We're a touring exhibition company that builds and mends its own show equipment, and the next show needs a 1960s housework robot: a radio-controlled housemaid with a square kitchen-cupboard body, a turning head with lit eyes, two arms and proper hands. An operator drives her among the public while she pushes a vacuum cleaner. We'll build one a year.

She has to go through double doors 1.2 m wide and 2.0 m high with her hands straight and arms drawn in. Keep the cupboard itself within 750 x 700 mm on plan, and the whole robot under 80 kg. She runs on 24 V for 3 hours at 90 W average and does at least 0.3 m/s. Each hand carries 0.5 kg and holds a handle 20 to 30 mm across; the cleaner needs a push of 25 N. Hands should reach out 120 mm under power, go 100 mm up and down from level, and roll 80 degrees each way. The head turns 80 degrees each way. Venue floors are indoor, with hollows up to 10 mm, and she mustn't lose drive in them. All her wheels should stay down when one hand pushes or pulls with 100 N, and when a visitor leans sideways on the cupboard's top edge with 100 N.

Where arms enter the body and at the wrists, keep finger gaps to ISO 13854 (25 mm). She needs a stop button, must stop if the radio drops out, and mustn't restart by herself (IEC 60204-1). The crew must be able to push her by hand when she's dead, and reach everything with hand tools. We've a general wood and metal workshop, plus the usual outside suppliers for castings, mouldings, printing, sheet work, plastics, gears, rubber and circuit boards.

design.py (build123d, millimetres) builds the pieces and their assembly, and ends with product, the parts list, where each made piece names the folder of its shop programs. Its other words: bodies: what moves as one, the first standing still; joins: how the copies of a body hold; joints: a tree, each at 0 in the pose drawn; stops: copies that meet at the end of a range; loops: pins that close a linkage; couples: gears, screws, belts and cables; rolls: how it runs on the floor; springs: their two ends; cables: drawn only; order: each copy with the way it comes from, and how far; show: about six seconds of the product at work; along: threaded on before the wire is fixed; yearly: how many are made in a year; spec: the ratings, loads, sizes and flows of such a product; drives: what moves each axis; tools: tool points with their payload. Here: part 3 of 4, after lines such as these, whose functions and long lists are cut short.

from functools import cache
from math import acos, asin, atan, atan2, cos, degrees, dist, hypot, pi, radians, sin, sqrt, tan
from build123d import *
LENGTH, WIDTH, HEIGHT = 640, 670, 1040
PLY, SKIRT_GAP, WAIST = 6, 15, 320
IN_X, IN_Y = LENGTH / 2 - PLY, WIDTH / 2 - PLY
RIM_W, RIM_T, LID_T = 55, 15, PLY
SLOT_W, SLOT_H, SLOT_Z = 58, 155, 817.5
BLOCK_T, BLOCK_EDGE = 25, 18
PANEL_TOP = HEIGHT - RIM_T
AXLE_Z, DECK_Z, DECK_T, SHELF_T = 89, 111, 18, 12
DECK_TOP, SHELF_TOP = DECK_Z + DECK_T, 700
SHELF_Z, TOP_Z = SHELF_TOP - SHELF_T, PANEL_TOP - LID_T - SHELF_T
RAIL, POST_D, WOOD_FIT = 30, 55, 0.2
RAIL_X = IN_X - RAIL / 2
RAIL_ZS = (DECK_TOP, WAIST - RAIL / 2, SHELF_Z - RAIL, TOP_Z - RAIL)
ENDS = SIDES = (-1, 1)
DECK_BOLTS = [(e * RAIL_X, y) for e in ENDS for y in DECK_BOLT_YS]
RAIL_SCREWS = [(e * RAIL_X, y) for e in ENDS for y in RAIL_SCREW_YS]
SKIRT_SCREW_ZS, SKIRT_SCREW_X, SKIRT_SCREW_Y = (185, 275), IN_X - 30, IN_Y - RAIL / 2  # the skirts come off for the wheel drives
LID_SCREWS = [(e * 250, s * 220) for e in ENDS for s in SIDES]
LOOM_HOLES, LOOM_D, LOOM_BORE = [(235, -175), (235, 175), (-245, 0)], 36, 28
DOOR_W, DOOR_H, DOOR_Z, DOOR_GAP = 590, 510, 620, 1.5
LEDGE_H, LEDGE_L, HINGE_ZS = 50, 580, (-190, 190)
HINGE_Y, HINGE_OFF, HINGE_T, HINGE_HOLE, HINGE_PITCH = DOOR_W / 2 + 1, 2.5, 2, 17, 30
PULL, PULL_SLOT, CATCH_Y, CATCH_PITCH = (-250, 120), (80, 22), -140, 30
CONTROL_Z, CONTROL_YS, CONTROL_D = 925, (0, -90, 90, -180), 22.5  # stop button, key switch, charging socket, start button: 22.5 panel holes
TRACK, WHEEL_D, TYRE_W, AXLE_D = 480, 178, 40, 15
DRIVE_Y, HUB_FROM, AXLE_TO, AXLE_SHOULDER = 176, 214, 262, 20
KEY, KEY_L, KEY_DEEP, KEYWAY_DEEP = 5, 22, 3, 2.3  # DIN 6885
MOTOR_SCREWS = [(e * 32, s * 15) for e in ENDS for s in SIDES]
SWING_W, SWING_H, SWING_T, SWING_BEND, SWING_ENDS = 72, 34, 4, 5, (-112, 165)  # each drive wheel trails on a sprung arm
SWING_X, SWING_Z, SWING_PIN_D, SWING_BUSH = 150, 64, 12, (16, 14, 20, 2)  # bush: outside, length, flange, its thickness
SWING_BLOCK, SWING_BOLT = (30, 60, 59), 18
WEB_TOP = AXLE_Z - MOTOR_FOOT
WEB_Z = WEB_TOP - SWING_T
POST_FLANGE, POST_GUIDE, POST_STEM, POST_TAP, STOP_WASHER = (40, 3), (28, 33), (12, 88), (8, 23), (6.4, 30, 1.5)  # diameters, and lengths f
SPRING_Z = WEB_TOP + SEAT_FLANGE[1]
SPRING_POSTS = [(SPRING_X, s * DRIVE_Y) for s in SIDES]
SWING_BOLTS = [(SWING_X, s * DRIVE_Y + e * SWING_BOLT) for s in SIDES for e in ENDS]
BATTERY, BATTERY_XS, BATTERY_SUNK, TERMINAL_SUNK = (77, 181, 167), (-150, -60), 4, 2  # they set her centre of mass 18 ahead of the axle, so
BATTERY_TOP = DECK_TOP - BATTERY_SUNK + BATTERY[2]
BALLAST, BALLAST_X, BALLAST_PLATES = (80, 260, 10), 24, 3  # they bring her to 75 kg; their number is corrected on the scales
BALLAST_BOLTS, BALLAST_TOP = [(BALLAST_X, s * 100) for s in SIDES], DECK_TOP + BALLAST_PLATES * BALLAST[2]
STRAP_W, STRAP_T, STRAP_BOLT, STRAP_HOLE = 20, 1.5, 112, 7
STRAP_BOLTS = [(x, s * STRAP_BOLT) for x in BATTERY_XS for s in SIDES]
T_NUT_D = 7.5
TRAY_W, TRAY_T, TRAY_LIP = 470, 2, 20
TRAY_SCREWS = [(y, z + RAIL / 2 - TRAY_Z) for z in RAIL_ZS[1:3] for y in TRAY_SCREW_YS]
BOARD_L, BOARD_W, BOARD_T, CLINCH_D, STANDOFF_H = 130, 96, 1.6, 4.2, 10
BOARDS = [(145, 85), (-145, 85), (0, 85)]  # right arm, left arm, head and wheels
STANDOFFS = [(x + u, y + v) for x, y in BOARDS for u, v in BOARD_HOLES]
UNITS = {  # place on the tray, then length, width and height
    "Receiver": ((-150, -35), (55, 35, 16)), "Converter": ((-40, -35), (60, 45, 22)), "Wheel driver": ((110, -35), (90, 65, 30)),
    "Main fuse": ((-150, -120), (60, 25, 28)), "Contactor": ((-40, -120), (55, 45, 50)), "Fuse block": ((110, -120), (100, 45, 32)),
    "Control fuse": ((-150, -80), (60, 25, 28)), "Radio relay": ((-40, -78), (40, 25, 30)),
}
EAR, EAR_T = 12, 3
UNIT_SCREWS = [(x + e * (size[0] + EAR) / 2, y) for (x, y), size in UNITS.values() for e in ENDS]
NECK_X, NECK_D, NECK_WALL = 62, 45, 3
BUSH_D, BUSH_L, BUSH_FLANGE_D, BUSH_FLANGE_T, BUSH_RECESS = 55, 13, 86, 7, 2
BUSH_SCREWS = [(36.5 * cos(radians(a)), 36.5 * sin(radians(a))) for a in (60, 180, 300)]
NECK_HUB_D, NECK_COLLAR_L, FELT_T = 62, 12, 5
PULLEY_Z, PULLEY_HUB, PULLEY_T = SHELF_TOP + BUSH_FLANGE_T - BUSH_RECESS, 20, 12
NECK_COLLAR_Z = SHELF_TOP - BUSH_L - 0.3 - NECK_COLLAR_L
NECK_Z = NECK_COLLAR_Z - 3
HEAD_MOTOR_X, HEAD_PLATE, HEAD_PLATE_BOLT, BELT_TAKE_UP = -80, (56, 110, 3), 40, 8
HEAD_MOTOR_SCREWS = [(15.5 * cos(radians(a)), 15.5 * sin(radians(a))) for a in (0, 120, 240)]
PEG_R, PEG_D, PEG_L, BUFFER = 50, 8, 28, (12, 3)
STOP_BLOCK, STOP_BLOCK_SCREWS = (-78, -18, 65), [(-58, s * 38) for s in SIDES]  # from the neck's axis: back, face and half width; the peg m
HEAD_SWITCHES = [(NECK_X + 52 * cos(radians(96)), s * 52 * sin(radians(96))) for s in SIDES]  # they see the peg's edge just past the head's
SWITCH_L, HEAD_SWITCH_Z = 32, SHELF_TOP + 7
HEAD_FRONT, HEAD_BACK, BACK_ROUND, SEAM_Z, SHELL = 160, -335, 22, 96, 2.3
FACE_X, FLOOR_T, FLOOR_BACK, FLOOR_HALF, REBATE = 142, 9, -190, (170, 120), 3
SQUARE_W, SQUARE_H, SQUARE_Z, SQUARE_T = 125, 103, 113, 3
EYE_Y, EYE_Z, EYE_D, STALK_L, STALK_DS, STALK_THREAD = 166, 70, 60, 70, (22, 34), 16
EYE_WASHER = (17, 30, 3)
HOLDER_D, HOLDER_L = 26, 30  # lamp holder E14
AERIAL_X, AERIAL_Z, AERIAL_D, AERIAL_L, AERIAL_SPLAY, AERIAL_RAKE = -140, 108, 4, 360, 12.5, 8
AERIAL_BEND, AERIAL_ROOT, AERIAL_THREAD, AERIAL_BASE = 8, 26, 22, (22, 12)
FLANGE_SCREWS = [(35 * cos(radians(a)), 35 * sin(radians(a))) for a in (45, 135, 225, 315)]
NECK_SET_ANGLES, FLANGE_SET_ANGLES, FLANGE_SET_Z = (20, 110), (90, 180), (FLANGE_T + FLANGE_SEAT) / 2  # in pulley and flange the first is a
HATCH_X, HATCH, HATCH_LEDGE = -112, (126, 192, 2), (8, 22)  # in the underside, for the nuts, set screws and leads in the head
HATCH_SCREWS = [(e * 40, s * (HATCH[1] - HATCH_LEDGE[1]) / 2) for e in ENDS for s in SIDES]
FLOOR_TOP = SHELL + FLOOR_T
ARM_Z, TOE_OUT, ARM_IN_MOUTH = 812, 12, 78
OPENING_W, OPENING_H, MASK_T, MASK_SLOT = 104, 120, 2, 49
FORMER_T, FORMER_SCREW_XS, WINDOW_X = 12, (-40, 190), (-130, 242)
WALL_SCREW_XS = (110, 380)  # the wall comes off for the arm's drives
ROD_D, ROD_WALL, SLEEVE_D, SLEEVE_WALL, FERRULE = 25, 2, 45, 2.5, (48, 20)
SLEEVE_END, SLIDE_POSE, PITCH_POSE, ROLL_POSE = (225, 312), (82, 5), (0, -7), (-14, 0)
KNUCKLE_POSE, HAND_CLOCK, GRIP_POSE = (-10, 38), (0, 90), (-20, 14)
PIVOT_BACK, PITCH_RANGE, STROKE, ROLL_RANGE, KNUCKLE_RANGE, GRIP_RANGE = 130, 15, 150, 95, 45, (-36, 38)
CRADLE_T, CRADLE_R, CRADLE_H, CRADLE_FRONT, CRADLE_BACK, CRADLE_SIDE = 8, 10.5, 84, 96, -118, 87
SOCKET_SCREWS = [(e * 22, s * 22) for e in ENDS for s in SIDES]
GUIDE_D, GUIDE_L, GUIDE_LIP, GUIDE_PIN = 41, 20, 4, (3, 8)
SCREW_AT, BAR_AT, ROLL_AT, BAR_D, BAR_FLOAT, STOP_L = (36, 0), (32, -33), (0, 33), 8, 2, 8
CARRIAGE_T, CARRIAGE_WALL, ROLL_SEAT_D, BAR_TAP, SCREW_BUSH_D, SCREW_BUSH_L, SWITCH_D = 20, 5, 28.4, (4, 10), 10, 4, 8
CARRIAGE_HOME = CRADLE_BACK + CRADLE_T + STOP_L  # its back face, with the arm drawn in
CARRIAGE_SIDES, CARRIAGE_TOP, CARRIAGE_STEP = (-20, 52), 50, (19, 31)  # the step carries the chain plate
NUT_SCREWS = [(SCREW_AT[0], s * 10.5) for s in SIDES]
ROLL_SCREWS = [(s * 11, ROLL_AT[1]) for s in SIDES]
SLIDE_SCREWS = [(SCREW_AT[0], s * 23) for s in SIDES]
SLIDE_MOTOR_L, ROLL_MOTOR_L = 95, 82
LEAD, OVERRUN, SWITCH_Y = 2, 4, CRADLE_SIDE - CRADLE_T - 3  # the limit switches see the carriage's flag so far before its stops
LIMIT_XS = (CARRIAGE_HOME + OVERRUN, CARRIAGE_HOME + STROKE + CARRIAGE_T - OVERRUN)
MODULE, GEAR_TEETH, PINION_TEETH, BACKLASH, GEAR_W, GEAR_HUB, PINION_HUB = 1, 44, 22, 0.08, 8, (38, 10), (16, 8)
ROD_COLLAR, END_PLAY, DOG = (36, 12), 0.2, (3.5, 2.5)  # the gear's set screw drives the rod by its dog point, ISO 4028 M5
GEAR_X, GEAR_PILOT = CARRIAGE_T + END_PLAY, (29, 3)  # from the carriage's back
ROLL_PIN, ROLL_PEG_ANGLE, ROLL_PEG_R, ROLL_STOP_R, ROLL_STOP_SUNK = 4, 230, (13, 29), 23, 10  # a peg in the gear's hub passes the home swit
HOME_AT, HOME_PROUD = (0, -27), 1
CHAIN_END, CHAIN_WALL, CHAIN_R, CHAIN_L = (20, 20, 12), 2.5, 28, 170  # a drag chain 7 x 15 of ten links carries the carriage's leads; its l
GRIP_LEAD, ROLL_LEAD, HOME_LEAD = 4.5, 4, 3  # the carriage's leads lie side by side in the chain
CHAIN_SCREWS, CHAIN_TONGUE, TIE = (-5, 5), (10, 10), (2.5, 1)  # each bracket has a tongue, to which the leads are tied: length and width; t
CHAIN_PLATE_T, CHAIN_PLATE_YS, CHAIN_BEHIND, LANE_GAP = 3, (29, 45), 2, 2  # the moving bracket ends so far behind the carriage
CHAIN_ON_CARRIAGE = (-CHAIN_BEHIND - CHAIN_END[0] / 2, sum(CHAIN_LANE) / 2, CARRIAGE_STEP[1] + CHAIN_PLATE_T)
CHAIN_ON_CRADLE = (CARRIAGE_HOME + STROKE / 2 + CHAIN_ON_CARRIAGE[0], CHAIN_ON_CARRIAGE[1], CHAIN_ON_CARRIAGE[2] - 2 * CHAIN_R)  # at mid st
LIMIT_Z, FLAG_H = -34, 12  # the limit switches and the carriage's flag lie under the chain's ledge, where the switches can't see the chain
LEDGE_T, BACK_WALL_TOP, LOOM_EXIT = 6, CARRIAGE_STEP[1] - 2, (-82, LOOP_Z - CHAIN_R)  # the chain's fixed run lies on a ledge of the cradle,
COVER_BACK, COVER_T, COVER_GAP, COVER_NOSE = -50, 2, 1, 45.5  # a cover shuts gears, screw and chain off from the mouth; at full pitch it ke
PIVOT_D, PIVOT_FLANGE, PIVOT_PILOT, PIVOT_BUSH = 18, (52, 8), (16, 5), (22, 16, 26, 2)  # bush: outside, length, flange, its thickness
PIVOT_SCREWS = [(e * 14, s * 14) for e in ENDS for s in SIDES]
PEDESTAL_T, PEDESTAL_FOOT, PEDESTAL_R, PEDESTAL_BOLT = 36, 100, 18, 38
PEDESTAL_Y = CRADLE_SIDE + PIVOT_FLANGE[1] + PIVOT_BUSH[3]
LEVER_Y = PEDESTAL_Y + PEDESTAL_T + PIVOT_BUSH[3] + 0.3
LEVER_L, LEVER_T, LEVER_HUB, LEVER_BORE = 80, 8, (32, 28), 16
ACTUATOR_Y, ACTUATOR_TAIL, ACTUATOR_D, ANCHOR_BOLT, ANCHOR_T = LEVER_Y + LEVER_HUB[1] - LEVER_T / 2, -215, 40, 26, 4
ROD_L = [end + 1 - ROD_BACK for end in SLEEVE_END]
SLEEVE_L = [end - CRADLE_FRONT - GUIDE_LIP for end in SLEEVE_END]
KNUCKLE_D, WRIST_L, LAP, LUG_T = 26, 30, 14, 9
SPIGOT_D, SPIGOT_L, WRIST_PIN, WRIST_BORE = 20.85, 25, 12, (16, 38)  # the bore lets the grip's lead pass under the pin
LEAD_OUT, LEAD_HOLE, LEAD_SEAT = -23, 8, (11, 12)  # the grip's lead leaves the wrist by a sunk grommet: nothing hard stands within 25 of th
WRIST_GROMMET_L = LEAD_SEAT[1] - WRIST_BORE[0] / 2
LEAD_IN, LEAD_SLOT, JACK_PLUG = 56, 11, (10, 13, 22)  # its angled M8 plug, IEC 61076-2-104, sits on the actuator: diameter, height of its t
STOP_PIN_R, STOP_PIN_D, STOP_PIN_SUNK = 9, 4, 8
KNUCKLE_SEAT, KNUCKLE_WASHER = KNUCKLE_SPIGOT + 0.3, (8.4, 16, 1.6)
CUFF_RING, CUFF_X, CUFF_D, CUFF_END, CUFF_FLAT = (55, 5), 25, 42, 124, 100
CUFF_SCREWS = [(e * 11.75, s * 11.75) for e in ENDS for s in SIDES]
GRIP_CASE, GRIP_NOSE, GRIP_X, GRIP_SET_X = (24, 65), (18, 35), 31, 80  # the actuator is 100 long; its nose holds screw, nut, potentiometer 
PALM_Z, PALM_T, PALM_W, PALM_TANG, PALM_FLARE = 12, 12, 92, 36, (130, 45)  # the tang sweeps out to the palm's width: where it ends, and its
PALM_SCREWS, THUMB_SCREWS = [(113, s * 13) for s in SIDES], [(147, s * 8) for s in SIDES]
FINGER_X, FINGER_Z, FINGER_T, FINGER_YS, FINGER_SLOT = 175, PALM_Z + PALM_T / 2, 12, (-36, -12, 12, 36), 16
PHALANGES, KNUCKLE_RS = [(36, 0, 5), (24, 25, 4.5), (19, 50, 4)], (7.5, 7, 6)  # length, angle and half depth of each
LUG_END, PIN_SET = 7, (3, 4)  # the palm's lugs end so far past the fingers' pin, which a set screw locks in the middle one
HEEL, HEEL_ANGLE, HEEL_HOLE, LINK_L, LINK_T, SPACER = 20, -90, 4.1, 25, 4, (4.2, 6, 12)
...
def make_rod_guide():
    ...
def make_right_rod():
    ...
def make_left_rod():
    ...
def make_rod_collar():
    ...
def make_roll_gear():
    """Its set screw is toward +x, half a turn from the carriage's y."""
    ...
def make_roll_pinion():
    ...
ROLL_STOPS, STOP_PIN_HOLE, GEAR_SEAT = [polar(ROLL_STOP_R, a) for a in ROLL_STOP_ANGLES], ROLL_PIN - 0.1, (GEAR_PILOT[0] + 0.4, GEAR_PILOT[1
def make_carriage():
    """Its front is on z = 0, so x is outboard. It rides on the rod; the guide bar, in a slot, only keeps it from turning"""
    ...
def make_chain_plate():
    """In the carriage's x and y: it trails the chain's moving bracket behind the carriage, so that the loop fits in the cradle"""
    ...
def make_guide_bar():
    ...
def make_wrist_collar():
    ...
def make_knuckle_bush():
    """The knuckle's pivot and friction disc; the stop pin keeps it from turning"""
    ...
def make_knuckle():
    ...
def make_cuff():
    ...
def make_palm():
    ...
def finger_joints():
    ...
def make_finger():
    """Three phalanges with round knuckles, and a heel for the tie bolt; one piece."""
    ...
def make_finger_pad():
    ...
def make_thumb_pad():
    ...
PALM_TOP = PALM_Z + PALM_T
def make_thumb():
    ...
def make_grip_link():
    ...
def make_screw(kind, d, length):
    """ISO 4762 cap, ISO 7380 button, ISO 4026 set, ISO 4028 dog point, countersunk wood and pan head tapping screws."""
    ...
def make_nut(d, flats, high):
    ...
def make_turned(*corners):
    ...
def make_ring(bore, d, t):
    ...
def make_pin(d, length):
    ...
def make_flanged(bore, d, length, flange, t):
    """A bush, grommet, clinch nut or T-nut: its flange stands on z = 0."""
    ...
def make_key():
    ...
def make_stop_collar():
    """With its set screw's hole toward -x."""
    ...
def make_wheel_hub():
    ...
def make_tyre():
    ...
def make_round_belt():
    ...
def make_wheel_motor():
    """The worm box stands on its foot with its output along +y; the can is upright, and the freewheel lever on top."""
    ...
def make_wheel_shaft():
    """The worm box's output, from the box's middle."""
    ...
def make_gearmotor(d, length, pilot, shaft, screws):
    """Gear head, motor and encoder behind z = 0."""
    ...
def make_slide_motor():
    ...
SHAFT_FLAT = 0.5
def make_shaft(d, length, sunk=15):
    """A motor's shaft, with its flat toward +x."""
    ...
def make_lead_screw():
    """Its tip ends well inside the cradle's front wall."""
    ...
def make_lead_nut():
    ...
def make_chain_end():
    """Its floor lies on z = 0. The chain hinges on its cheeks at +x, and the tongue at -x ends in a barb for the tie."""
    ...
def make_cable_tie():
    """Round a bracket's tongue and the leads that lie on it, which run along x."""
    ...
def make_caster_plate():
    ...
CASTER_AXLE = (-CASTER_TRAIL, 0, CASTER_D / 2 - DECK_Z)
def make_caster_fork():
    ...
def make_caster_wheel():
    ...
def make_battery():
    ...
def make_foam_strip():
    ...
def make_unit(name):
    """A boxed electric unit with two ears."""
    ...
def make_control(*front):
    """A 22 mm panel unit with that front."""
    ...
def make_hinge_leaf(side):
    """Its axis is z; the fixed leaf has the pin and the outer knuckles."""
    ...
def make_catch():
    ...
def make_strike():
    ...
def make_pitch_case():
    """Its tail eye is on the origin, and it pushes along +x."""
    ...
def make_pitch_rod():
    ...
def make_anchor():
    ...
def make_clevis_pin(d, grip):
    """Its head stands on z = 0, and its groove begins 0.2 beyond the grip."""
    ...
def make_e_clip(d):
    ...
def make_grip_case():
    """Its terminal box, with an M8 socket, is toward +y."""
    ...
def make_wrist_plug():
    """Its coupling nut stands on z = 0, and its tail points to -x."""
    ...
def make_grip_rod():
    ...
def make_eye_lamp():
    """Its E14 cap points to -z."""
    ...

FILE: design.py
LEVERS = [p * at((0, s * (LEVER_Y + LEVER_HUB[1]), 0), -s * Y, Z) for p, s in zip(PITCHED, INBOARD)]
PIVOTS = [p * at((0, s * CRADLE_SIDE, 0), s * Y, Z) for p, s in zip(PITCHED, INBOARD)]
LEVER_TIPS = [point(p, -LEVER_L, 0, LEVER_T / 2) for p in LEVERS]
TAILS = [point(p, ACTUATOR_TAIL, s * ACTUATOR_Y, -LEVER_L) for p, s in zip(SHOULDERS, INBOARD)]
ACROSS = [way(p, Y) * s for p, s in zip(SHOULDERS, INBOARD)]  # along each pivot, inboard
PUSH = [(tip - tail).normalized() for tip, tail in zip(LEVER_TIPS, TAILS)]
CLEVISES = [at(spot + ACROSS[k] * 10, ACROSS[k], Z) for k in ARMS for spot in (LEVER_TIPS[k], TAILS[k])]
HEEL_PINS = [polar(HEEL, HEEL_ANGLE + a, (FINGER_X, FINGER_Z)) for a in GRIP_POSE]
ROD_PINS = [x - sqrt(LINK_L ** 2 - z ** 2) for x, z in HEEL_PINS]
GRIP_LINKS = [p * Pos(x0, 0, 0) * Rot(0, -degrees(atan2(z, x - x0)), 0) for p, x0, (x, z) in zip(HANDS, ROD_PINS, HEEL_PINS)]
FINGER_PADS = [Pos(x, 0, z) * Rot(0, -angle, 0) * Pos(out, 0, half) for (x, z), (_, angle, half), out in zip(finger_joints(), PHALANGES, PADS_ALONG)]
THUMB_PADS = [p * Pos(THUMB_FOOT[1], 0, PALM_TOP) * Rot(0, -THUMB_ANGLE, 0) * at((0, -THUMB_PAD_W / 2, 0), Y, X) for p in HANDS]
FINGERS_W = FINGER_YS[-1] - FINGER_YS[0] + FINGER_T
FINGER_PINS = [p * at((FINGER_X, FINGERS_W / 2, FINGER_Z), Y, X) for p in HANDS]
SWING_PINS = [p * at((s * SWING_X, DRIVE_Y + SWING_W / 2, SWING_Z), Y, Z) for p, s in zip(DRIVES, SIDES)]
CHAIN_ENDS = [p * Pos(*spot) for k in ARMS for p, spot in ((CRADLES[k], CHAIN_ON_CRADLE), (CARRIAGES[k], CHAIN_ON_CARRIAGE))]
LEAD_OUTS, JACKS = [p * Pos(LEAD_OUT, 0, LEAD_SEAT[1]) for p in WRISTS], [p * Pos(LEAD_IN, 0, CUFF_D / 2) for p in HANDS]
TIE_X = -(CHAIN_END[0] + CHAIN_TONGUE[0]) / 2 + 1
SKIRTS = [at((0, s * IN_Y, 0), s * Y, -s * X) for s in SIDES]
SLEEVES = [along(p, CRADLE_FRONT, clock=-Z) for p in PITCHED]
GEARS = [along(p, GEAR_X) * Rot(0, 0, 180 + a) for p, a in zip(CARRIAGES, ROLL_POSE)]
PINIONS = [along(p, GEAR_X + GEAR_HUB[1] - PINION_HUB[1], *ROLL_AT) * Rot(0, 0, 90 + (180 - a * GEAR_TEETH) / PINION_TEETH) for p, a in zip(CARRIAGES, ROLL_POSE)]
BUFFERS = [at((NECK_X + STOP_BLOCK[1], s * PEG_R, SHELF_TOP + DECK_T - BUFFER[0] / 2), -X) for s in SIDES]
HINGES = [Pos(-LENGTH / 2 - HINGE_OFF, HINGE_Y, DOOR_Z + z) for z in HINGE_ZS]
SEATS = [HEAD * aerial_seat(s).location for s in SIDES]
EYES = [along(HEAD, FACE_X + EYE_WASHER[2], s * EYE_Y, EYE_Z) for s in SIDES]


def on_axle(place, y):
    return place * at((0, y, AXLE_Z), Y, Z)


def keyed(place, d, z):
    return place * at((d / 2 - KEY_DEEP, 0, z), X, Z)


def clipped(place, d, grip):
    """For the clip of a clevis pin: it comes from +x."""
    return place * Pos(0, 0, -grip - 0.2 - CLIPS[d][2]) * Rot(0, 0, 180)


def aimed(origin, k):
    """x along a pitch actuator, y along its pins."""
    return at(origin, PUSH[k].cross(ACROSS[k]), PUSH[k])


def radial(place, z, r, angle=0):
    return place * at((*polar(r, angle), z), (*polar(1, angle), 0), Z)


def flat_on(place, y):
    """For a piece cut in x and z of that place, whose thickness runs from y toward -y."""
    return place * at((0, y, 0), -Y, X)


def up(points, z):
    return [Pos(x, y, z) for x, y in points]


def down(points, z):
    return [at((x, y, z), -Z) for x, y in points]


if __name__ == "__main__":
    screw = cache(make_screw)
    side_panel, side_skirt, end_skirt, side_bead, end_bead = make_side_panel(), make_side_skirt(), make_end_skirt(), make_side_bead(), make_end_bead()
    front_post, rear_post, rail, bottom_rail, recess_block, door_ledge = make_front_post(), make_rear_post(), make_rail(), make_bottom_rail(), make_recess_block(), make_door_ledge()
    wall, mouth, lip, former, mask = make_housing_wall(), make_housing_mouth(), make_mouth_lip(), make_housing_former(), make_mask()
    wheel_motor, wheel_shaft, key, hub, tyre = make_wheel_motor(), make_wheel_shaft(), make_key(), make_wheel_hub(), make_tyre()
    swing_arm, swing_block, spring_post, spring_seat, wheel_spring = make_swing_arm(), make_swing_block(), make_spring_post(), make_spring_seat(), make_wheel_spring()
    swing_bush, swing_pin, swing_clip = make_flanged(SWING_PIN_D + 0.05, SWING_BUSH[0] + BUSH_OVER, *SWING_BUSH[1:]), make_clevis_pin(SWING_PIN_D, SWING_W), make_e_clip(SWING_PIN_D)
    caster_plate, caster_fork, caster_wheel, battery, strap = make_caster_plate(), make_caster_fork(), make_caster_wheel(), make_battery(), make_battery_strap()
    t_nut, clinch_nut, loom_grommet = make_flanged(6, T_NUT_D, 9, 19, 1.2), make_flanged(3, CLINCH_D, 0.9, 6.3, 1.5), make_flanged(LOOM_BORE, LOOM_D, SHELF_T, 44, 2)
    washer, large_washer, post_washer, flange_washer = make_ring(6.4, 12, 1.6), make_ring(*LARGE_WASHER[6]), make_ring(*LARGE_WASHER[8]), make_ring(5.3, 10, 1)
    stop_washer, lock_nut, switch_nut, chain_end = make_ring(*STOP_WASHER), make_nut(4, 7, 5), make_nut(8, 13, 4), make_chain_end()
    board, standoff, limit_switch, buffer = make_axis_board(), make_ring(3, CLINCH_D, STANDOFF_H), make_turned((0, -SWITCH_L), (SWITCH_D, -SWITCH_L), (SWITCH_D, 0), (0, 0)), make_turned((0, 0), (BUFFER[0], 0), (BUFFER[0] - 2, -BUFFER[1]), (0, -BUFFER[1]))
    neck_bush, stalk, lamp, aerial, aerial_base = make_neck_bush(), make_eye_stalk(), make_eye_lamp(), make_aerial(), make_aerial_base()
    holder = make_turned((0, -HOLDER_L), (HOLDER_D, -HOLDER_L), (HOLDER_D, 0), (14, 0), (14, -21), (0, -21))
    control_nut, stalk_nut, aerial_nut, aerial_washer = make_nut(22, 27, 5), make_nut(STALK_THREAD, 24, 8), make_nut(4, 7, 3.2), make_ring(4.1, 12, 2)
    eye_washer, knuckle_washer, spacer, foam = make_ring(*EYE_WASHER), make_ring(*KNUCKLE_WASHER), make_ring(*SPACER), make_foam_strip()
    wrist_grommet, wrist_plug = make_flanged(GRIP_LEAD, LEAD_HOLE, WRIST_GROMMET_L, LEAD_SEAT[0] - 1, 1), make_wrist_plug()
    cover, chain_plate, cable_tie, ballast_plate = make_gear_cover(), make_chain_plate(), make_cable_tie(), make_ballast_plate()

    pedestal, pivot, lever, cradle, socket, guide, ferrule = make_pedestal(), make_arm_pivot(), make_pitch_lever(), make_cradle(), make_sleeve_socket(), make_rod_guide(), make_ferrule()
    pivot_bush, screw_bush = make_flanged(PIVOT_D, PIVOT_BUSH[0] + BUSH_OVER, *PIVOT_BUSH[1:]), make_flanged(6, SCREW_BUSH_D + BUSH_OVER, SCREW_BUSH_L, 14, 2)
    pitch_case, pitch_rod, anchor, clevis_pin, e_clip = make_pitch_case(), make_pitch_rod(), make_anchor(), make_clevis_pin(6, 20), make_e_clip(6)
    carriage, bar, rod_collar, gear, pinion, stop_collar = make_carriage(), make_guide_bar(), make_rod_collar(), make_roll_gear(), make_roll_pinion(), make_stop_collar()
    slide_motor, lead_screw, lead_nut = make_slide_motor(), make_lead_screw(), make_lead_nut()
    roll_motor, roll_shaft = make_gearmotor(28, ROLL_MOTOR_L, 12, 6, [(y, 0) for y, _ in ROLL_SCREWS]), make_shaft(6, 22)
    wrist_collar, knuckle, cuff, palm, finger, thumb, link = make_wrist_collar(), make_knuckle(), make_cuff(), make_palm(), make_finger(), make_thumb(), make_grip_link()
    grip_case, knuckle_bush, finger_pin = make_grip_case(), make_knuckle_bush(), make_clevis_pin(6, FINGERS_W)
    grip_rod, finger_pad, thumb_pad, fixed_leaf, door_leaf, pin = make_grip_rod(), make_finger_pad(), make_thumb_pad(), make_hinge_leaf(1), make_hinge_leaf(-1), cache(make_pin)
    neck_screws = [radial(NECK, PULLEY_Z + PULLEY_HUB / 2, NECK_D / 2 + 8, NECK_SET_ANGLES[1])] + [radial(NECK, NECK_COLLAR_Z + NECK_COLLAR_L / 2, NECK_D / 2 + 8, a) for a in NECK_SET_ANGLES]
    flange = HEAD * Pos(0, 0, FLOOR_TOP)
    stop_places = [along(p, x, *BAR_AT) for p in CRADLES for x in (CARRIAGE_HOME - STOP_L, CARRIAGE_HOME + STROKE + CARRIAGE_T)]
    rod_grommet, neck_grommet = (make_flanged(bore, d - 2 * wall, 6, d - 1, 1.5) for bore, d, wall in ((14, ROD_D, ROD_WALL), (32, NECK_D, NECK_WALL)))
    collars = [along(p, -END_PLAY - ROD_COLLAR[1], clock=Z) for p in CARRIAGES]

    assembly = Compound(children=[
        Pos(0, 0, DECK_Z) * make_deck(),  # Deck-1
        *[p * t_nut for p in down(DECK_BOLTS + STRAP_BOLTS + BALLAST_BOLTS, DECK_Z) + up(CASTER_BOLTS, DECK_TOP)],  # Deck T-nut
        *[p * caster_plate for p in CASTERS[:2]],  # Front caster plate
        *[p * caster_fork for p in CASTERS[:2]],  # Front caster fork
        *[p * at(CASTER_AXLE, Y) * caster_wheel for p in CASTERS[:2]],  # Front caster wheel
        *[p * caster_plate for p in CASTERS[2:]],  # Rear caster plate
        *[p * caster_fork for p in CASTERS[2:]],  # Rear caster fork
        *[p * at(CASTER_AXLE, Y) * caster_wheel for p in CASTERS[2:]],  # Rear caster wheel
        *[p * screw("button", 6, 20) for p in down(CASTER_BOLTS, DECK_Z - 3)],  # Caster bolt
        *[flat_on(Pos(SWING_X, s * DRIVE_Y, SWING_Z), SWING_BLOCK[2] / 2) * swing_block for s in SIDES],  # Swing block
        *[at((SWING_X, s * DRIVE_Y + e * SWING_BLOCK[2] / 2, SWING_Z), e * Y) * swing_bush for s in SIDES for e in ENDS],  # Swing bush
        *[p * large_washer for p in up(SWING_BOLTS, DECK_TOP)],  # Swing block washer
        *[p * screw("cap", 6, 35) for p in up(SWING_BOLTS, DECK_TOP + LARGE_WASHER[6][2])],  # Swing block bolt
        *[at((SWING_MID, s * DRIVE_Y, WEB_Z), Z, -Y) * swing_arm for s in SIDES],  # Swing arm
        *[p * swing_pin for p in SWING_PINS],  # Swing pin
        *[clipped(p * Rot(0, 0, 90), SWING_PIN_D, SWING_W) * swing_clip for p in SWING_PINS],  # Swing clip
        *[p * spring_post for p in down(SPRING_POSTS, DECK_Z)],  # Spring post
        *[p * post_washer for p in up(SPRING_POSTS, DECK_TOP)],  # Spring post washer
        *[p * screw("cap", 8, 40) for p in up(SPRING_POSTS, DECK_TOP + LARGE_WASHER[8][2])],  # Spring post bolt
        *[p * spring_seat for p in up(SPRING_POSTS, WEB_TOP)],  # Spring seat
        *[p * wheel_spring for p in up(SPRING_POSTS, SPRING_Z)],  # Wheel spring
        *[p * stop_washer for p in down(SPRING_POSTS, DECK_Z - POST_STEM[1])],  # Stop washer
        *[p * screw("button", 6, 16) for p in down(SPRING_POSTS, DECK_Z - POST_STEM[1] - STOP_WASHER[2])],  # Stop washer screw
        *[p * Pos(0, DRIVE_Y, AXLE_Z) * wheel_motor for p in DRIVES],  # Wheel motor
        *[on_axle(p, DRIVE_Y) * wheel_shaft for p in DRIVES],  # Wheel motor shaft
        *[p * Pos(0, DRIVE_Y) * q * screw("button", 6, 12) for p in DRIVES for q in down(MOTOR_SCREWS, WEB_Z)],  # Wheel motor screw
        *[keyed(on_axle(p, 0), AXLE_D, TRACK / 2) * key for p in DRIVES],  # Axle key
        *[on_axle(p, TRACK / 2) * hub for p in DRIVES],  # Wheel hub
        *[on_axle(p, TRACK / 2) * tyre for p in DRIVES],  # Tyre
        *[on_axle(p, AXLE_TO + 0.5) * large_washer for p in DRIVES],  # Wheel washer
        *[on_axle(p, AXLE_TO + 2.5) * screw("button", 6, 16) for p in DRIVES],  # Wheel screw
        *[Pos(x, 0, DECK_TOP - BATTERY_SUNK) * Rot(0, 0, 90 - 90 * e) * battery for x, e in zip(BATTERY_XS, ENDS)],  # Battery
        *[Pos(x, 0, BATTERY_TOP) * foam for x in BATTERY_XS],  # Battery pad
        *[at((x, 0, DECK_TOP), Z, Y) * strap for x in BATTERY_XS],  # Battery strap
        *[p * screw("button", 6, 20) for p in up(STRAP_BOLTS, DECK_TOP + STRAP_T)],  # Strap bolt
        *[Pos(BALLAST_X, 0, DECK_TOP + k * BALLAST[2]) * ballast_plate for k in range(BALLAST_PLATES)],  # Ballast plate
        *[p * washer for p in up(BALLAST_BOLTS, BALLAST_TOP)],  # Ballast washer
        *[p * screw("cap", 6, 50) for p in up(BALLAST_BOLTS, BALLAST_TOP + 1.6)],  # Ballast bolt

        *[at((IN_X, s * (IN_Y - RAIL / 2), DECK_TOP), X, Z) * front_post for s in SIDES],  # Front post
        *[at((-IN_X, s * (IN_Y - RAIL / 2), DECK_TOP), -X, Z) * rear_post for s in SIDES],  # Rear post
        *[Pos(e * RAIL_X, 0, RAIL_ZS[0]) * bottom_rail for e in ENDS],  # Bottom rail
        *[Pos(e * RAIL_X, 0, z) * Rot(0, 0, 90 - 90 * e) * rail for e in ENDS for z in RAIL_ZS[1:]],  # Rail
        *[p * washer for p in up(DECK_BOLTS, DECK_TOP + RAIL)],  # Deck washer
        *[p * screw("cap", 6, 50) for p in up(DECK_BOLTS, DECK_TOP + RAIL + 1.6)],  # Deck bolt
        Pos(0, 0, SHELF_Z) * make_shelf(),  # Shelf-1
        Pos(0, 0, TOP_Z) * make_top_plate(),  # Top plate-1
        *[p * screw("wood", 4, 35) for p in up(RAIL_SCREWS, SHELF_TOP) + up(RAIL_SCREWS, TOP_Z + SHELF_T)],  # Frame screw
        *[p * t_nut for p in down(ANCHOR_BOLTS + HEAD_PLATE_BOLTS, SHELF_Z)],  # Shelf T-nut
        *[p * loom_grommet for p in up(LOOM_HOLES, SHELF_TOP)],  # Loom grommet
        *[at((0, y, 0), -Y, X) * side_panel for y in (-IN_Y, WIDTH / 2)],  # Side panel
        FRONT * make_front_panel(),  # Front panel-1
        BACK * make_rear_panel(),  # Rear panel-1
        *[p * side_skirt for p in SKIRTS],  # Side skirt
        *[p * end_skirt for p in (BACK, FRONT)],  # End skirt
        *[p * q * screw("wood", 3.5, 20) for p, half in zip((*SKIRTS, BACK, FRONT), [SKIRT_SCREW_X] * 2 + [SKIRT_SCREW_Y] * 2) for q in up(skirt_screws(half), PLY)],  # Skirt screw
        *[at((0, s * WIDTH / 2, WAIST), s * Y, X) * side_bead for s in SIDES],  # Side bead
        *[at((e * LENGTH / 2, 0, WAIST), e * X, Y) * end_bead for e in ENDS],  # End bead
        *[at((IN_X - BLOCK_T, 0, SLOT_Z), X, s * Y) * recess_block for s in SIDES],  # Recess block
        FRONT * Pos(0, SLOT_Z, -MASK_T) * make_slot_backing(),  # Slot backing-1
        Pos(0, 0, PANEL_TOP - LID_T) * make_lid(),  # Lid-1
        Pos(0, 0, PANEL_TOP) * make_lid_rim(),  # Lid rim-1
        *[p * screw("wood", 3, 16) for p in up(LID_SCREWS, PANEL_TOP)],  # Lid screw
        Pos(NECK_X, 0, TOP_Z + BUSH_L) * make_felt_ring(),  # Felt ring-1
        *[p * WALL * at((0, 0, 0), -Y, X) * wall for p in HOUSINGS],  # Housing wall
        *[p * MOUTH * at((0, 0, 0), -X, Y) * mouth for p in HOUSINGS],  # Housing mouth
        *[p * MOUTH * at((0, ARM_IN_MOUTH, s * OPENING_H / 2), -X, -s * Y) * lip for p in HOUSINGS for s in SIDES],  # Mouth lip
        *[p * MOUTH * at((-PLY, ARM_IN_MOUTH, 0), -X, Y) * mask for p in HOUSINGS],  # Mask
        *[p * Pos(0, 0, z) * former for p in HOUSINGS for z in FORMER_ZS],  # Housing former
        *[p * at((x, -PLY, z), -Y) * screw("tapping", 3.5, 25) for p in HOUSINGS for z in FORMER_ZS for x in FORMER_SCREW_XS],  # Housing screw
        *[p * WALL * at((x, 0, z), Y) * screw("wood", 3, 20) for p in HOUSINGS for z in FORMER_ZS for x in WALL_SCREW_XS],  # Wall screw
        BACK * Pos(0, DOOR_Z) * make_door(),  # Door-1
        *[BACK * Pos(0, DOOR_Z + z, -DECK_T) * door_ledge for z in HINGE_ZS],  # Door ledge
        *[p * fixed_leaf for p in HINGES],  # Frame leaf
        *[p * door_leaf for p in HINGES],  # Door leaf
        *[BACK * Pos(-HINGE_Y - s * HINGE_HOLE, DOOR_Z + z, PLY + HINGE_T) * screw("wood", 3, 20) for s in SIDES for z in HINGE_SCREW_ZS],  # Hinge screw
        Pos(CATCH_SCREWS[0][0], CATCH_Y, SHELF_TOP) * make_catch(),  # Magnetic catch-1
        *[p * screw("tapping", 3.5, 13) for p in up(CATCH_SCREWS, SHELF_TOP + 3)],  # Catch screw
        BACK * Pos(-CATCH_Y, SHELF_TOP + 8, -1) * make_strike(),  # Strike plate-1
        BACK * Pos(-CONTROL_YS[0], CONTROL_Z, PLY) * make_control((20, 4), (20, 16), (40, 16), (40, 28, 4), (0, 28)),  # Stop button-1
        BACK * Pos(-CONTROL_YS[1], CONTROL_Z, PLY) * make_control((22, 4), (22, 14, 2), (0, 14)),  # Key switch-1
        BACK * Pos(-CONTROL_YS[2], CONTROL_Z, PLY) * make_control((17, 4), (17, -12), (0, -12)),  # Charging socket-1
        BACK * Pos(-CONTROL_YS[3], CONTROL_Z, PLY) * make_control((29, 10, 1), (23, 10), (23, 9), (0, 9)),  # Start button-1
        *[at((-IN_X, y, CONTROL_Z), X) * control_nut for y in CONTROL_YS],  # Control nut

        TRAY * make_tray(),  # Tray-1
        *[TRAY * p * screw("tapping", 3.5, 25) for p in up(TRAY_SCREWS, TRAY_T)],  # Tray screw
        *[TRAY * p * standoff for p in up(STANDOFFS, 0)],  # Standoff
        *[TRAY * p * clinch_nut for p in down(UNIT_SCREWS, 0)],  # Clinch nut
        *[TRAY * p * board for p in up(BOARDS, STANDOFF_H)],  # Axis board
        *[TRAY * p * screw("button", 3, 8) for p in up(STANDOFFS, STANDOFF_H + BOARD_T)],  # Board screw
        TRAY * Pos(*UNITS["Receiver"][0], TRAY_T) * make_unit("Receiver"),  # Receiver-1
        TRAY * Pos(*UNITS["Converter"][0], TRAY_T) * make_unit("Converter"),  # Converter-1
        TRAY * Pos(*UNITS["Wheel driver"][0], TRAY_T) * make_unit("Wheel driver"),  # Wheel driver-1
        TRAY * Pos(*UNITS["Main fuse"][0], TRAY_T) * make_unit("Main fuse"),  # Main fuse-1
        TRAY * Pos(*UNITS["Contactor"][0], TRAY_T) * make_unit("Contactor"),  # Contactor-1
        TRAY * Pos(*UNITS["Fuse block"][0], TRAY_T) * make_unit("Fuse block"),  # Fuse block-1
        TRAY * Pos(*UNITS["Control fuse"][0], TRAY_T) * make_unit("Control fuse"),  # Control fuse-1
        TRAY * Pos(*UNITS["Radio relay"][0], TRAY_T) * make_unit("Radio relay"),  # Radio relay-1
        *[TRAY * p * screw("button", 3, 8) for p in up(UNIT_SCREWS, TRAY_T + EAR_T)],  # Unit screw

        *[p * neck_bush for p in (Pos(NECK_X, 0, SHELF_TOP), at((NECK_X, 0, TOP_Z), -Z))],  # Neck bush
        *[p * Pos(x, y, BUSH_FLANGE_T) * screw("wood", 3, 16) for p in (Pos(NECK_X, 0, SHELF_TOP), at((NECK_X, 0, TOP_Z), -Z)) for x, y in BUSH_SCREWS],  # Bush screw
        NECK * Pos(0, 0, NECK_Z) * make_neck(),  # Neck-1
        NECK * at((0, 0, NECK_Z), -Z) * neck_grommet,  # Neck grommet-1
        NECK * Pos(0, 0, PULLEY_Z) * make_neck_pulley(),  # Neck pulley-1
        NECK * Pos(0, 0, NECK_COLLAR_Z) * make_neck_collar(),  # Neck collar-1
        *[p * screw("set", 5, 8) for p in neck_screws],  # Neck screw
        radial(NECK, PULLEY_Z + PULLEY_HUB / 2, NECK_D / 2 + 8 - DOG[1], NECK_SET_ANGLES[0]) * screw("dog", 5, 8),  # Pulley dog screw-1
        NECK * Pos(PEG_R, 0, PULLEY_Z + PULLEY_HUB + PULLEY_T - PEG_L) * pin(PEG_D, PEG_L),  # Stop peg-1
        Pos(NECK_X, 0, SHELF_TOP) * make_stop_block(),  # Stop block-1
        *[Pos(NECK_X, 0) * p * screw("tapping", 3.5, 25) for p in down(STOP_BLOCK_SCREWS, SHELF_Z)],  # Stop block screw
        *[p * buffer for p in BUFFERS],  # Head buffer
        *[p * limit_switch for p in up(HEAD_SWITCHES, HEAD_SWITCH_Z)],  # Head limit switch
        *[p * switch_nut for p in up(HEAD_SWITCHES, SHELF_TOP) + down(HEAD_SWITCHES, SHELF_Z)],  # Head switch nut
        Pos(HEAD_MOTOR_X, 0, SHELF_TOP) * make_head_motor_plate(),  # Head motor plate-1
        *[p * screw("button", 6, 16) for p in up(HEAD_PLATE_BOLTS, SHELF_TOP + HEAD_PLATE[2])],  # Motor plate bolt
        Pos(HEAD_MOTOR_X, 0, SHELF_TOP) * make_gearmotor(37, 85, 12, 6, HEAD_MOTOR_SCREWS),  # Head motor-1
        Pos(HEAD_MOTOR_X, 0, SHELF_TOP) * make_shaft(6, 25),  # Head motor shaft-1
        *[Pos(HEAD_MOTOR_X + x, y, SHELF_TOP + HEAD_PLATE[2]) * screw("button", 3, 8) for x, y in HEAD_MOTOR_SCREWS],  # Head motor screw
        Pos(HEAD_MOTOR_X, 0, PULLEY_Z) * make_motor_pulley(),  # Motor pulley-1
        radial(Pos(HEAD_MOTOR_X, 0, PULLEY_Z), PULLEY_HUB / 2, 8 - SHAFT_FLAT) * screw("set", 4, 5),  # Motor pulley screw-1
        Pos(NECK_X, 0, PULLEY_Z + PULLEY_HUB + PULLEY_T / 2) * make_round_belt(),  # Head belt-1

        HEAD * make_lower_shell(),  # Lower shell-1
        HEAD * make_upper_shell(),  # Upper shell-1
        HEAD * Pos(0, 0, SHELL) * make_head_floor(),  # Head floor-1
        flange * make_neck_flange(),  # Neck flange-1
        *[HEAD * p * flange_washer for p in down(FLANGE_SCREWS, 0)],  # Flange washer
        *[HEAD * p * screw("button", 5, 20) for p in down(FLANGE_SCREWS, -1)],  # Flange screw
        HEAD * Pos(HATCH_X, 0, SHELL - HATCH[2]) * make_head_hatch(),  # Head hatch-1
        *[HEAD * Pos(HATCH_X, 0) * p * screw("tapping", 3.5, 9.5) for p in down(HATCH_SCREWS, SHELL - HATCH[2])],  # Hatch screw
        radial(flange, FLANGE_SET_Z, NECK_D / 2 + 8 - DOG[1], FLANGE_SET_ANGLES[0]) * screw("dog", 5, 8),  # Flange dog screw-1
        radial(flange, FLANGE_SET_Z, NECK_D / 2 + 8, FLANGE_SET_ANGLES[1]) * screw("set", 5, 8),  # Flange set screw-1
        HEAD * at((FACE_X, 0, 0), -X, -Y) * make_face_panel(),  # Face panel-1
        along(HEAD, FACE_X, 0, SQUARE_Z) * make_face_square(),  # Face square-1
        *[p * stalk for p in EYES],  # Eye stalk
        *[p * Pos(0, 0, -EYE_WASHER[2]) * eye_washer for p in EYES],  # Eye washer
        *[p * at((0, 0, -EYE_WASHER[2] - PLY), -Z) * stalk_nut for p in EYES],  # Eye nut
        *[p * Pos(0, 0, STALK_L) * holder for p in EYES],  # Lamp holder
        *[p * Pos(0, 0, STALK_L) * lamp for p in EYES],  # Eye lamp
        *[p * aerial_base for p in SEATS],  # Aerial base
        *[p * Rot(0, 0, s * AERIAL_RAKE) * Pos(0, 0, AERIAL_BASE[1] - AERIAL_THREAD) * aerial for p, s in zip(SEATS, SIDES)],  # Aerial
        *[p * at((0, 0, -SHELL), -Z) * aerial_washer for p in SEATS],  # Aerial washer
        *[p * at((0, 0, -SHELL - 2), -Z) * aerial_nut for p in SEATS],  # Aerial nut
        HEAD * DOME_SEAT.location * make_head_dome(),  # Head dome-1
        HEAD * DOME_SEAT.location * at((0, 0, -SHELL), -Z) * screw("tapping", 3.5, 16),  # Dome screw-1

        *[flat_on(p, s * (PEDESTAL_Y + PEDESTAL_T / 2) + PEDESTAL_T / 2) * pedestal for p, s in zip(SHOULDERS, INBOARD)],  # Pedestal
        *[p * large_washer for p in down(PEDESTAL_BOLTS, SHELF_Z)],  # Pedestal washer
        *[p * screw("cap", 6, 25) for p in down(PEDESTAL_BOLTS, SHELF_Z - LARGE_WASHER[6][2])],  # Pedestal bolt
        *[p * at((0, y, 0), out * Y) * pivot_bush for p in CRADLES for y, out in ((PEDESTAL_Y, -1), (PEDESTAL_Y + PEDESTAL_T, 1))],  # Pivot bush
        *[p * pivot for p in PIVOTS],  # Arm pivot
        *[p * at((x, CRADLE_SIDE - CRADLE_T, z), -Y) * screw("button", 6, 16) for p in CRADLES for x, z in PIVOT_SCREWS],  # Pivot screw
        *[p * lever for p in LEVERS],  # Pitch lever
        *[keyed(p, LEVER_BORE, LEVER_KEY_Z) * key for p in PIVOTS],  # Lever key
        *[p * Pos(0, 0, LEVER_Z + LEVER_HUB[1]) * large_washer for p in PIVOTS],  # Lever washer
        *[p * Pos(0, 0, LEVER_Z + LEVER_HUB[1] + LARGE_WASHER[6][2]) * screw("button", 6, 16) for p in PIVOTS],  # Lever screw
        *[aimed(TAILS[k], k) * pitch_case for k in ARMS],  # Pitch actuator
        *[aimed(LEVER_TIPS[k], k) * pitch_rod for k in ARMS],  # Pitch actuator rod
        *[p * Pos(ACTUATOR_TAIL, s * ACTUATOR_Y, -PEDESTAL_H) * anchor for p, s in zip(SHOULDERS, INBOARD)],  # Actuator anchor
        *[p * screw("button", 6, 16) for p in up(ANCHOR_BOLTS, SHELF_TOP + ANCHOR_T)],  # Anchor bolt
        *[p * clevis_pin for p in CLEVISES],  # Clevis pin
        *[clipped(p, 6, 20) * e_clip for p in CLEVISES],  # Clevis clip
        *[p * cradle for p in CRADLES],  # Cradle
        *[p * at((LOOM_EXIT[0], CRADLE_SIDE, LOOM_EXIT[1]), Y) * rod_grommet for p in CRADLES],  # Cradle grommet
        *[p * cover for p in CRADLES],  # Gear cover
        *[p * q * screw("button", 3, 8) for p in CRADLES for q in [at((x, COVER_SIDE, z), -Y) for x, z in COVER_SIDE_SCREWS] + down([COVER_EDGE_SCREW], -COVER_NOSE)],  # Cover screw
        *[p * Pos(*COVER_EDGE_SCREW, COVER_TOP) * screw("button", 3, 16) for p in CRADLES],  # Long cover screw
        *[along(p, CRADLE_FRONT) * socket for p in CRADLES],  # Sleeve socket
        *[along(p, CRADLE_FRONT - CRADLE_T, y, z, -1) * screw("button", 4, 16) for p in CRADLES for y, z in SOCKET_SCREWS],  # Socket screw
        SLEEVES[0] * make_right_sleeve(),  # Right sleeve-1
        SLEEVES[1] * make_left_sleeve(),  # Left sleeve-1
        *[p * at((0, 0, z), out * Z) * guide for p, length in zip(SLEEVES, SLEEVE_L) for z, out in ((0, -1), (length, 1))],  # Rod guide
        *[p * at((SLEEVE_D / 2 - 0.1, 0, length - GUIDE_L / 2), -X) * pin(*GUIDE_PIN) for p, length in zip(SLEEVES, SLEEVE_L)],  # Guide pin
        *[p * Pos(0, 0, length + GUIDE_LIP - FERRULE[1]) * ferrule for p, length in zip(SLEEVES, SLEEVE_L)],  # Ferrule
        *[along(p, CRADLE_BACK + CRADLE_T + 0.05, *BAR_AT) * bar for p in CRADLES],  # Guide bar
        *[along(p, x, *BAR_AT, out) * screw("button", 4, 16) for p in CRADLES for x, out in ((CRADLE_BACK, -1), (CRADLE_FRONT, 1))],  # Bar screw
        *[p * stop_collar for p in stop_places],  # Stop collar
        *[radial(p, STOP_L / 2, BAR_D / 2 + 5, 180) * screw("set", 4, 5) for p in stop_places],  # Stop collar screw
        *[p * at((x, SWITCH_Y, LIMIT_Z), -Y) * limit_switch for p in CRADLES for x in LIMIT_XS],  # Slide limit switch
        *[p * at((x, CRADLE_SIDE, LIMIT_Z), Y) * switch_nut for p in CRADLES for x in LIMIT_XS],  # Slide switch nut
        *[along(p, CRADLE_BACK, *SCREW_AT) * slide_motor for p in CRADLES],  # Slide motor
        *[along(p, CRADLE_BACK - 3, y, z, -1) * screw("button", 3, 10) for p in CRADLES for y, z in SLIDE_SCREWS],  # Slide motor screw
        *[along(p, CRADLE_BACK, *SCREW_AT) * lead_screw for p in CRADLES],  # Lead screw
        *[along(p, CRADLE_FRONT - CRADLE_T, *SCREW_AT, -1) * screw_bush for p in CRADLES],  # Lead screw bush
        *[along(p, CARRIAGE_T, sign=-1, clock=-Y) * carriage for p in CARRIAGES],  # Carriage
        *[along(p, CARRIAGE_T, *SCREW_AT) * lead_nut for p in CARRIAGES],  # Lead nut
        *[along(p, CARRIAGE_T + 4, y, z) * screw("button", 3, 16) for p in CARRIAGES for y, z in NUT_SCREWS],  # Lead nut screw
        *[along(p, CARRIAGE_T - CARRIAGE_WALL, *ROLL_AT) * roll_motor for p in CARRIAGES],  # Roll motor

        *[p * Pos(0, 0, PINION_HUB[1] - GEAR_HUB[1] - END_PLAY - CARRIAGE_WALL) * roll_shaft for p in PINIONS],  # Roll motor shaft
        *[along(p, CARRIAGE_T, y, z) * screw("button", 3, 10) for p in CARRIAGES for y, z in ROLL_SCREWS],  # Roll motor screw
        *[along(p, CARRIAGE_T - ROLL_STOP_SUNK, *spot) * pin(ROLL_PIN, 18) for p in CARRIAGES for spot in ROLL_STOPS],  # Roll stop pin
        *[along(p, CARRIAGE_T + HOME_PROUD, *HOME_AT) * limit_switch for p in CARRIAGES],  # Roll home switch
        *[along(p, 0, *HOME_AT, -1) * switch_nut for p in CARRIAGES],  # Home switch nut
        *[p * Pos(0, 0, CARRIAGE_STEP[1]) * chain_plate for p in CARRIAGES],  # Chain plate
        *[p * Pos(CARRIAGE_T / 2, y, CHAIN_ON_CARRIAGE[2]) * screw("button", 4, 12) for p in CARRIAGES for y in CHAIN_PLATE_YS],  # Chain plate screw
        *[p * chain_end for p in CHAIN_ENDS],  # Chain bracket
        *[p * Pos(x, 0, CHAIN_WALL) * screw("button", 3, 6) for p in CHAIN_ENDS for x in CHAIN_SCREWS],  # Chain bracket screw
        *[p * Pos(TIE_X, 0, 0) * cable_tie for p in CHAIN_ENDS],  # Cable tie
        *[p * pinion for p in PINIONS],  # Roll pinion
        *[radial(p, PINION_HUB[1] / 2, 8 - SHAFT_FLAT) * screw("set", 4, 5) for p in PINIONS],  # Pinion screw
        *[p * gear for p in GEARS],  # Roll gear
        *[radial(p, GEAR_HUB[1] / 2, ROD_D / 2 + 8 - DOG[1]) * screw("dog", 5, 8) for p in GEARS],  # Gear screw
        *[radial(p, GEAR_HUB[1] / 2, ROLL_PEG_R[0], ROLL_PEG_ANGLE - 180) * pin(ROLL_PIN, ROLL_PEG_R[1] - ROLL_PEG_R[0]) for p in GEARS],  # Roll peg
        *[p * Rot(0, 0, 90) * rod_collar for p in collars],  # Rod collar
        *[radial(p, ROD_COLLAR[1] / 2, ROD_D / 2 + 6, 90) * screw("set", 4, 6) for p in collars],  # Collar screw
        along(WRISTS[0], -WRIST_L - ROD_L[0]) * make_right_rod(),  # Right rod-1
        along(WRISTS[1], -WRIST_L - ROD_L[1]) * make_left_rod(),  # Left rod-1
        *[along(p, -WRIST_L - length, sign=-1) * rod_grommet for p, length in zip(WRISTS, ROD_L)],  # Rod grommet

        *[along(p, 0) * wrist_collar for p in WRISTS],  # Wrist collar
        *[p * at((-WRIST_L - WRIST_PIN, -12, 0), Y) * pin(4, 24) for p in WRISTS],  # Wrist pin
        *[p * at((-STOP_PIN_R, -STOP_PIN_SUNK, 0), Y) * pin(STOP_PIN_D, 12) for p in WRISTS],  # Knuckle stop pin
        *[p * at((0, 0, 0), Y, X) * knuckle_bush for p in WRISTS],  # Knuckle bush
        *[along(p, 0) * knuckle for p in KNUCKLES],  # Knuckle
        *[p * at((0, LUG_T, 0), Y) * knuckle_washer for p in WRISTS],  # Knuckle washer
        *[p * at((0, LUG_T + KNUCKLE_WASHER[2], 0), Y) * screw("button", 8, 22) for p in WRISTS],  # Knuckle screw
        *[p * wrist_grommet for p in LEAD_OUTS],  # Wrist grommet
        *[p * wrist_plug for p in JACKS],  # Wrist plug
        *[along(p, 0) * cuff for p in HANDS],  # Cuff
        *[along(p, CUFF_X - CUFF_RING[1], y, z, -1) * screw("cap", 3, 12) for p in HANDS for y, z in CUFF_SCREWS],  # Cuff screw
        *[along(p, GRIP_X + END_PLAY) * grip_case for p in HANDS],  # Grip actuator
        *[p * at((GRIP_SET_X, 0, -GRIP_CASE[0] / 2 - 8), -Z) * screw("set", 4, 8) for p in HANDS],  # Actuator screw
        *[p * Pos(x, 0, 0) * grip_rod for p, x in zip(HANDS, ROD_PINS)],  # Grip actuator rod
        *[flat_on(p, LINK_T / 2) * link for p in GRIP_LINKS],  # Grip link
        *[p * at((x, -5, 0), Y) * pin(4, 10) for p, x in zip(HANDS, ROD_PINS)],  # Link pin
        *[p * Pos(0, 0, PALM_Z) * palm for p in HANDS],  # Palm
        *[p * Pos(x, y, PALM_TOP) * screw("button", 4, 20) for p in HANDS for x, y in PALM_SCREWS],  # Palm screw
        *[flat_on(p, y + FINGER_T / 2) * finger for p in FINGERS for y in FINGER_YS],  # Finger
        *[p * Pos(0, y, 0) * q * finger_pad for p in FINGERS for q in FINGER_PADS for y in FINGER_YS],  # Finger pad
        *[p * finger_pin for p in FINGER_PINS],  # Finger pivot pin
        *[clipped(p, 6, FINGERS_W) * e_clip for p in FINGER_PINS],  # Finger clip
        *[p * at((FINGER_X + LUG_END, 0, FINGER_Z), X) * screw("set", *PIN_SET) for p in HANDS],  # Finger pin screw
        *[p * at((x, y + FINGER_T / 2, z), Y) * spacer for p, (x, z) in zip(HANDS, HEEL_PINS) for y in FINGER_YS[:-1]],  # Finger spacer
        *[p * at((x, FINGERS_W / 2, z), Y) * screw("cap", 4, 90) for p, (x, z) in zip(HANDS, HEEL_PINS)],  # Tie bolt
        *[p * at((x, -FINGERS_W / 2, z), -Y) * lock_nut for p, (x, z) in zip(HANDS, HEEL_PINS)],  # Tie nut
        *[p * Pos(0, 0, PALM_TOP) * thumb for p in HANDS],  # Thumb
        *[p * thumb_pad for p in THUMB_PADS],  # Thumb pad
        *[p * Pos(x, y, PALM_TOP + THUMB_T) * screw("button", 4, 12) for p in HANDS for x, y in THUMB_SCREWS],  # Thumb screw
    ])


# ======== The product

def one(name, k=0):
    return f"{name}-{k + 1}"


def of(name, count, k=0):
    """The k-th set of that many copies."""
    return [one(name, k * count + i) for i in range(count)]


def each(names, k):
    """The k-th copy of each name; name*4 is the k-th set of four."""
    items = (item.strip().partition("*") for item in names.split(";"))
    return [copy for name, _, count in items for copy in of(name, int(count or 1), k)]


def made(material, finish, *names, **more):
    return {name: {"folder": name.lower().replace(" ", "_"), "material": material, "finish": finish, **more} for name in names}


def standard(size, *names, **more):
    return {name: {"bought": size, **more} for name in names}


def bought(what, material, finish, grams, *threads):
    return {"bought": what, "material": material, "finish": finish, "grams": grams, **({"threads": list(threads)} if threads else {})}


def thread(d, z0, z1, xy=(0, 0), male=False, pitch=None):
    return {"male": male, "d": d, "pitch": pitch or PITCH[d], "from": [*xy, z0], "to": [*xy, z1]}


def set_thread(z, outside, inside):
    return {"male": False, "d": 4, "pitch": PITCH[4], "from": [-outside / 2, 0, z], "to": [-inside / 2, 0, z]}


def put(copies, origin, travel):
    return {"put": [copies] if isinstance(copies, str) else copies, "from": list(Vector(origin).normalized()), "travel": travel}


def route(copies, *moves):
    return {"put": copies, "path": [list(move) for move in moves]}


def first(*copies):
    return {"put": list(copies)}


def group(name, *steps):
    return {"group": name, "steps": list(steps)}


def joint(name, kind, on, moves, spot, axis, span=None, **more):
    return {"name": name, "type": kind, "on": on, "moves": moves, "at": list(spot), "axis": list(axis), **({"range": list(span)} if span else {}), **more}


def pairs(kind, names, others):
    """Each of names joined to the one copy others, or to its own of that list."""
    others = [others] * len(names) if isinstance(others, str) else others
    return [[a, b, kind] for a, b in zip(names, others)]


WHITE, SKIRT_GREY, HEAD_GREY, BRIGHT = "#eeeeea paint", "#55575a paint", "#8b8e90 paint", "polished aluminium"
STEEL, ALLOY, ACETAL, ZINC = "mild steel S235", "aluminium 6061-T6", "acetal (POM)", "zinc steel"
WHEEL_MOTOR = "DC worm gear motor 24 V 60 W 3000 rpm, 75:1, 40 rpm, 7.8 N m, with freewheel lever, encoder and suppressor"
HEAD_MOTOR = "DC gear motor 24 V 4 W, 100:1, 18 rpm, 0.8 N m, with encoder and suppressor"
SLIDE_MOTOR = "lead screw drive Tr10x2: DC gear motor 24 V 30 W, 5:1, 1200 rpm, with encoder and suppressor, screw and bronze nut"
ROLL_MOTOR = "DC planetary gear motor 24 V 5 W, 200:1, 15 rpm, 1.5 N m, with encoder and suppressor"
PITCH_ACTUATOR = "self-locking linear actuator 24 V 36 W, 600 N, holds 2000 N, 50 mm stroke, 21 mm/s, with potentiometer and adjustable end switches"
GRIP_ACTUATOR = "self-locking in-line linear actuator 24 x 100, 24 V 6 W, 150 N, 25 mm stroke, 12 mm/s, with potentiometer, adjustable end switches and M8 socket"
CASTER, HINGE, WHEEL = "swivel caster 75 mm, 111 high, rubber wheel", "steel butt hinge 50 x 50", "wheel 178 x 40 with solid rubber tyre and keyed hub"
CASTER_ENDS, CASTER_PARTS = ("Front", "Rear"), {"plate": (STEEL, ZINC, 190), "fork": (STEEL, ZINC, 190), "wheel": ("rubber", "black rubber", 130)}
LIMIT_SWITCH = bought("optical proximity limit switch M8x1, 5 V, 3 mm range", "stainless steel 304", "stainless steel", 12, thread(SWITCH_D, 0, -SWITCH_L, male=True, pitch=1))
CONTROL_THREAD = thread(22, 0, -18, male=True, pitch=1)
T_NUT = bought("pronged T-nut M6", STEEL, ZINC, 4, thread(6, 1.2, -9))
DOG_SCREW = bought("dog point set screw ISO 4028 M5x8, thread lock", "alloy steel 42CrMo4", "blackened steel", 0.8, thread(5, 0, DOG[1] - 8, male=True))

PIECES = {
    **made("plywood", "plywood", "Deck", "Shelf", "Top plate", "Door ledge", "Head floor", "Stop block"),
    **made("pine", "pine", "Front post", "Rear post", "Bottom rail", "Rail"),
    **made("plywood", WHITE, "Side panel", "Front panel", "Rear panel", "Door", "Lid", "Lid rim", "Recess block", "Housing wall", "Housing mouth", "Housing former"),
    **made("plywood", SKIRT_GREY, "Side skirt", "End skirt"),
    **made("pine", WHITE, "Side bead", "End bead"),
    **made("rubber", "black rubber", "Slot backing", "Mask", "Finger pad", "Thumb pad"),
    **made("felt", "#d8d8d2 felt", "Felt ring"),
    **made("foam", "#eeeeea foam", "Mouth lip"),
    **made("spring steel", "steel", "Wheel spring"),
    **made("steel C45", "steel", "Roll pinion"),
    **made("alloy steel 42CrMo4", "steel", "Arm pivot"),
    **made("stainless steel 303", "stainless steel", "Guide bar"),
    **made(STEEL, ZINC, "Battery strap", "Head motor plate"),
    **made(ALLOY, "#7c7f82 paint", "Neck"),
    **made("aluminium 5052-H32", "aluminium", "Tray", "Swing arm"),
    **made(ALLOY, "black paint", "Cradle", threads=[{**thread(SWITCH_D, 0, 0, pitch=1), "from": [x, CRADLE_SIDE, LIMIT_Z], "to": [x, CRADLE_SIDE - CRADLE_T, LIMIT_Z]} for x in LIMIT_XS]),
    **made("aluminium 5052-H32", BRIGHT, "Thumb"),
    **made(ALLOY, "black paint", "Sleeve socket"),
    **made(ALLOY, "aluminium", "Neck pulley", "Motor pulley", "Neck collar", "Neck flange", "Pedestal", "Pitch lever", "Rod collar", "Swing block", "Spring post", "Spring seat"),
    **made(ALLOY, BRIGHT, "Right sleeve", "Left sleeve", "Right rod", "Left rod", "Ferrule", "Wrist collar", "Knuckle", "Cuff", "Palm", "Finger", "Eye stalk"),
    **made(ALLOY, BRIGHT, "Aerial base", threads=[thread(AERIAL_D, 0, AERIAL_BASE[1])]),
    **made("brass C360", "brass", "Roll gear", "Grip link", "Knuckle bush"),
    **made(ACETAL, "#e8e6de plastic", "Neck bush", "Rod guide", "Carriage"),
    **made("ABS", HEAD_GREY, "Upper shell", "Lower shell", "Head hatch"),
    **made("plywood", HEAD_GREY, "Face panel"),
    **made("beech", "#4a4c4e paint", "Head dome"),
    **made("acrylic", "#f2f2ee plastic", "Face square"),
    **made("stainless steel 304", "polished stainless steel", "Aerial", threads=[thread(AERIAL_D, 0, AERIAL_THREAD, male=True)]),
    **made("FR4", "green", "Axis board"),
    **made("PA12", "black plastic", "Gear cover"),
    **made(STEEL, ZINC, "Chain plate", "Ballast plate"),
    **standard("ISO7380 M6x20, thread lock", "Caster bolt", "Strap bolt"), **standard("ISO7380 M6x12, thread lock", "Wheel motor screw"),
    **standard("ISO7380 M6x16, thread lock", "Motor plate bolt", "Anchor bolt", "Wheel screw", "Stop washer screw", "Pivot screw", "Lever screw"),
    **standard("ISO4762 M6x25, thread lock", "Pedestal bolt"), **standard("ISO4762 M6x35, thread lock", "Swing block bolt"), **standard("ISO4762 M6x50, thread lock", "Deck bolt", "Ballast bolt"),
    **standard("ISO7380 M8x22, nylon patch", "Knuckle screw"), **standard("ISO4762 M8x40, thread lock", "Spring post bolt"), **standard("ISO7380 M5x20, nylon patch", "Flange screw"),
    **standard("ISO7380 M4x16, thread lock", "Bar screw", "Socket screw"), **standard("ISO7380 M4x12, thread lock", "Thumb screw"), **standard("ISO7380 M4x12, nylon patch", "Chain plate screw"),
    **standard("ISO7380 M4x20, thread lock", "Palm screw"),
    **standard("ISO7380 M3x8", "Board screw", "Unit screw"), **standard("ISO7380 M3x8, thread lock", "Head motor screw", "Cover screw"),
    **standard("ISO7380 M3x6, thread lock", "Chain bracket screw"), **standard("ISO7380 M3x16, thread lock", "Long cover screw"),
    **standard("ISO7380 M3x10, thread lock", "Roll motor screw", "Slide motor screw"), **standard("ISO4762 M4x90", "Tie bolt"),
    **standard("ISO7380 M3x16", "Lead nut screw"), **standard("ISO4762 M3x12, thread lock", "Cuff screw"), **standard("ISO4026 M4x8, thread lock", "Actuator screw"),
    **standard("ISO4026 M3x4, thread lock", "Finger pin screw"),
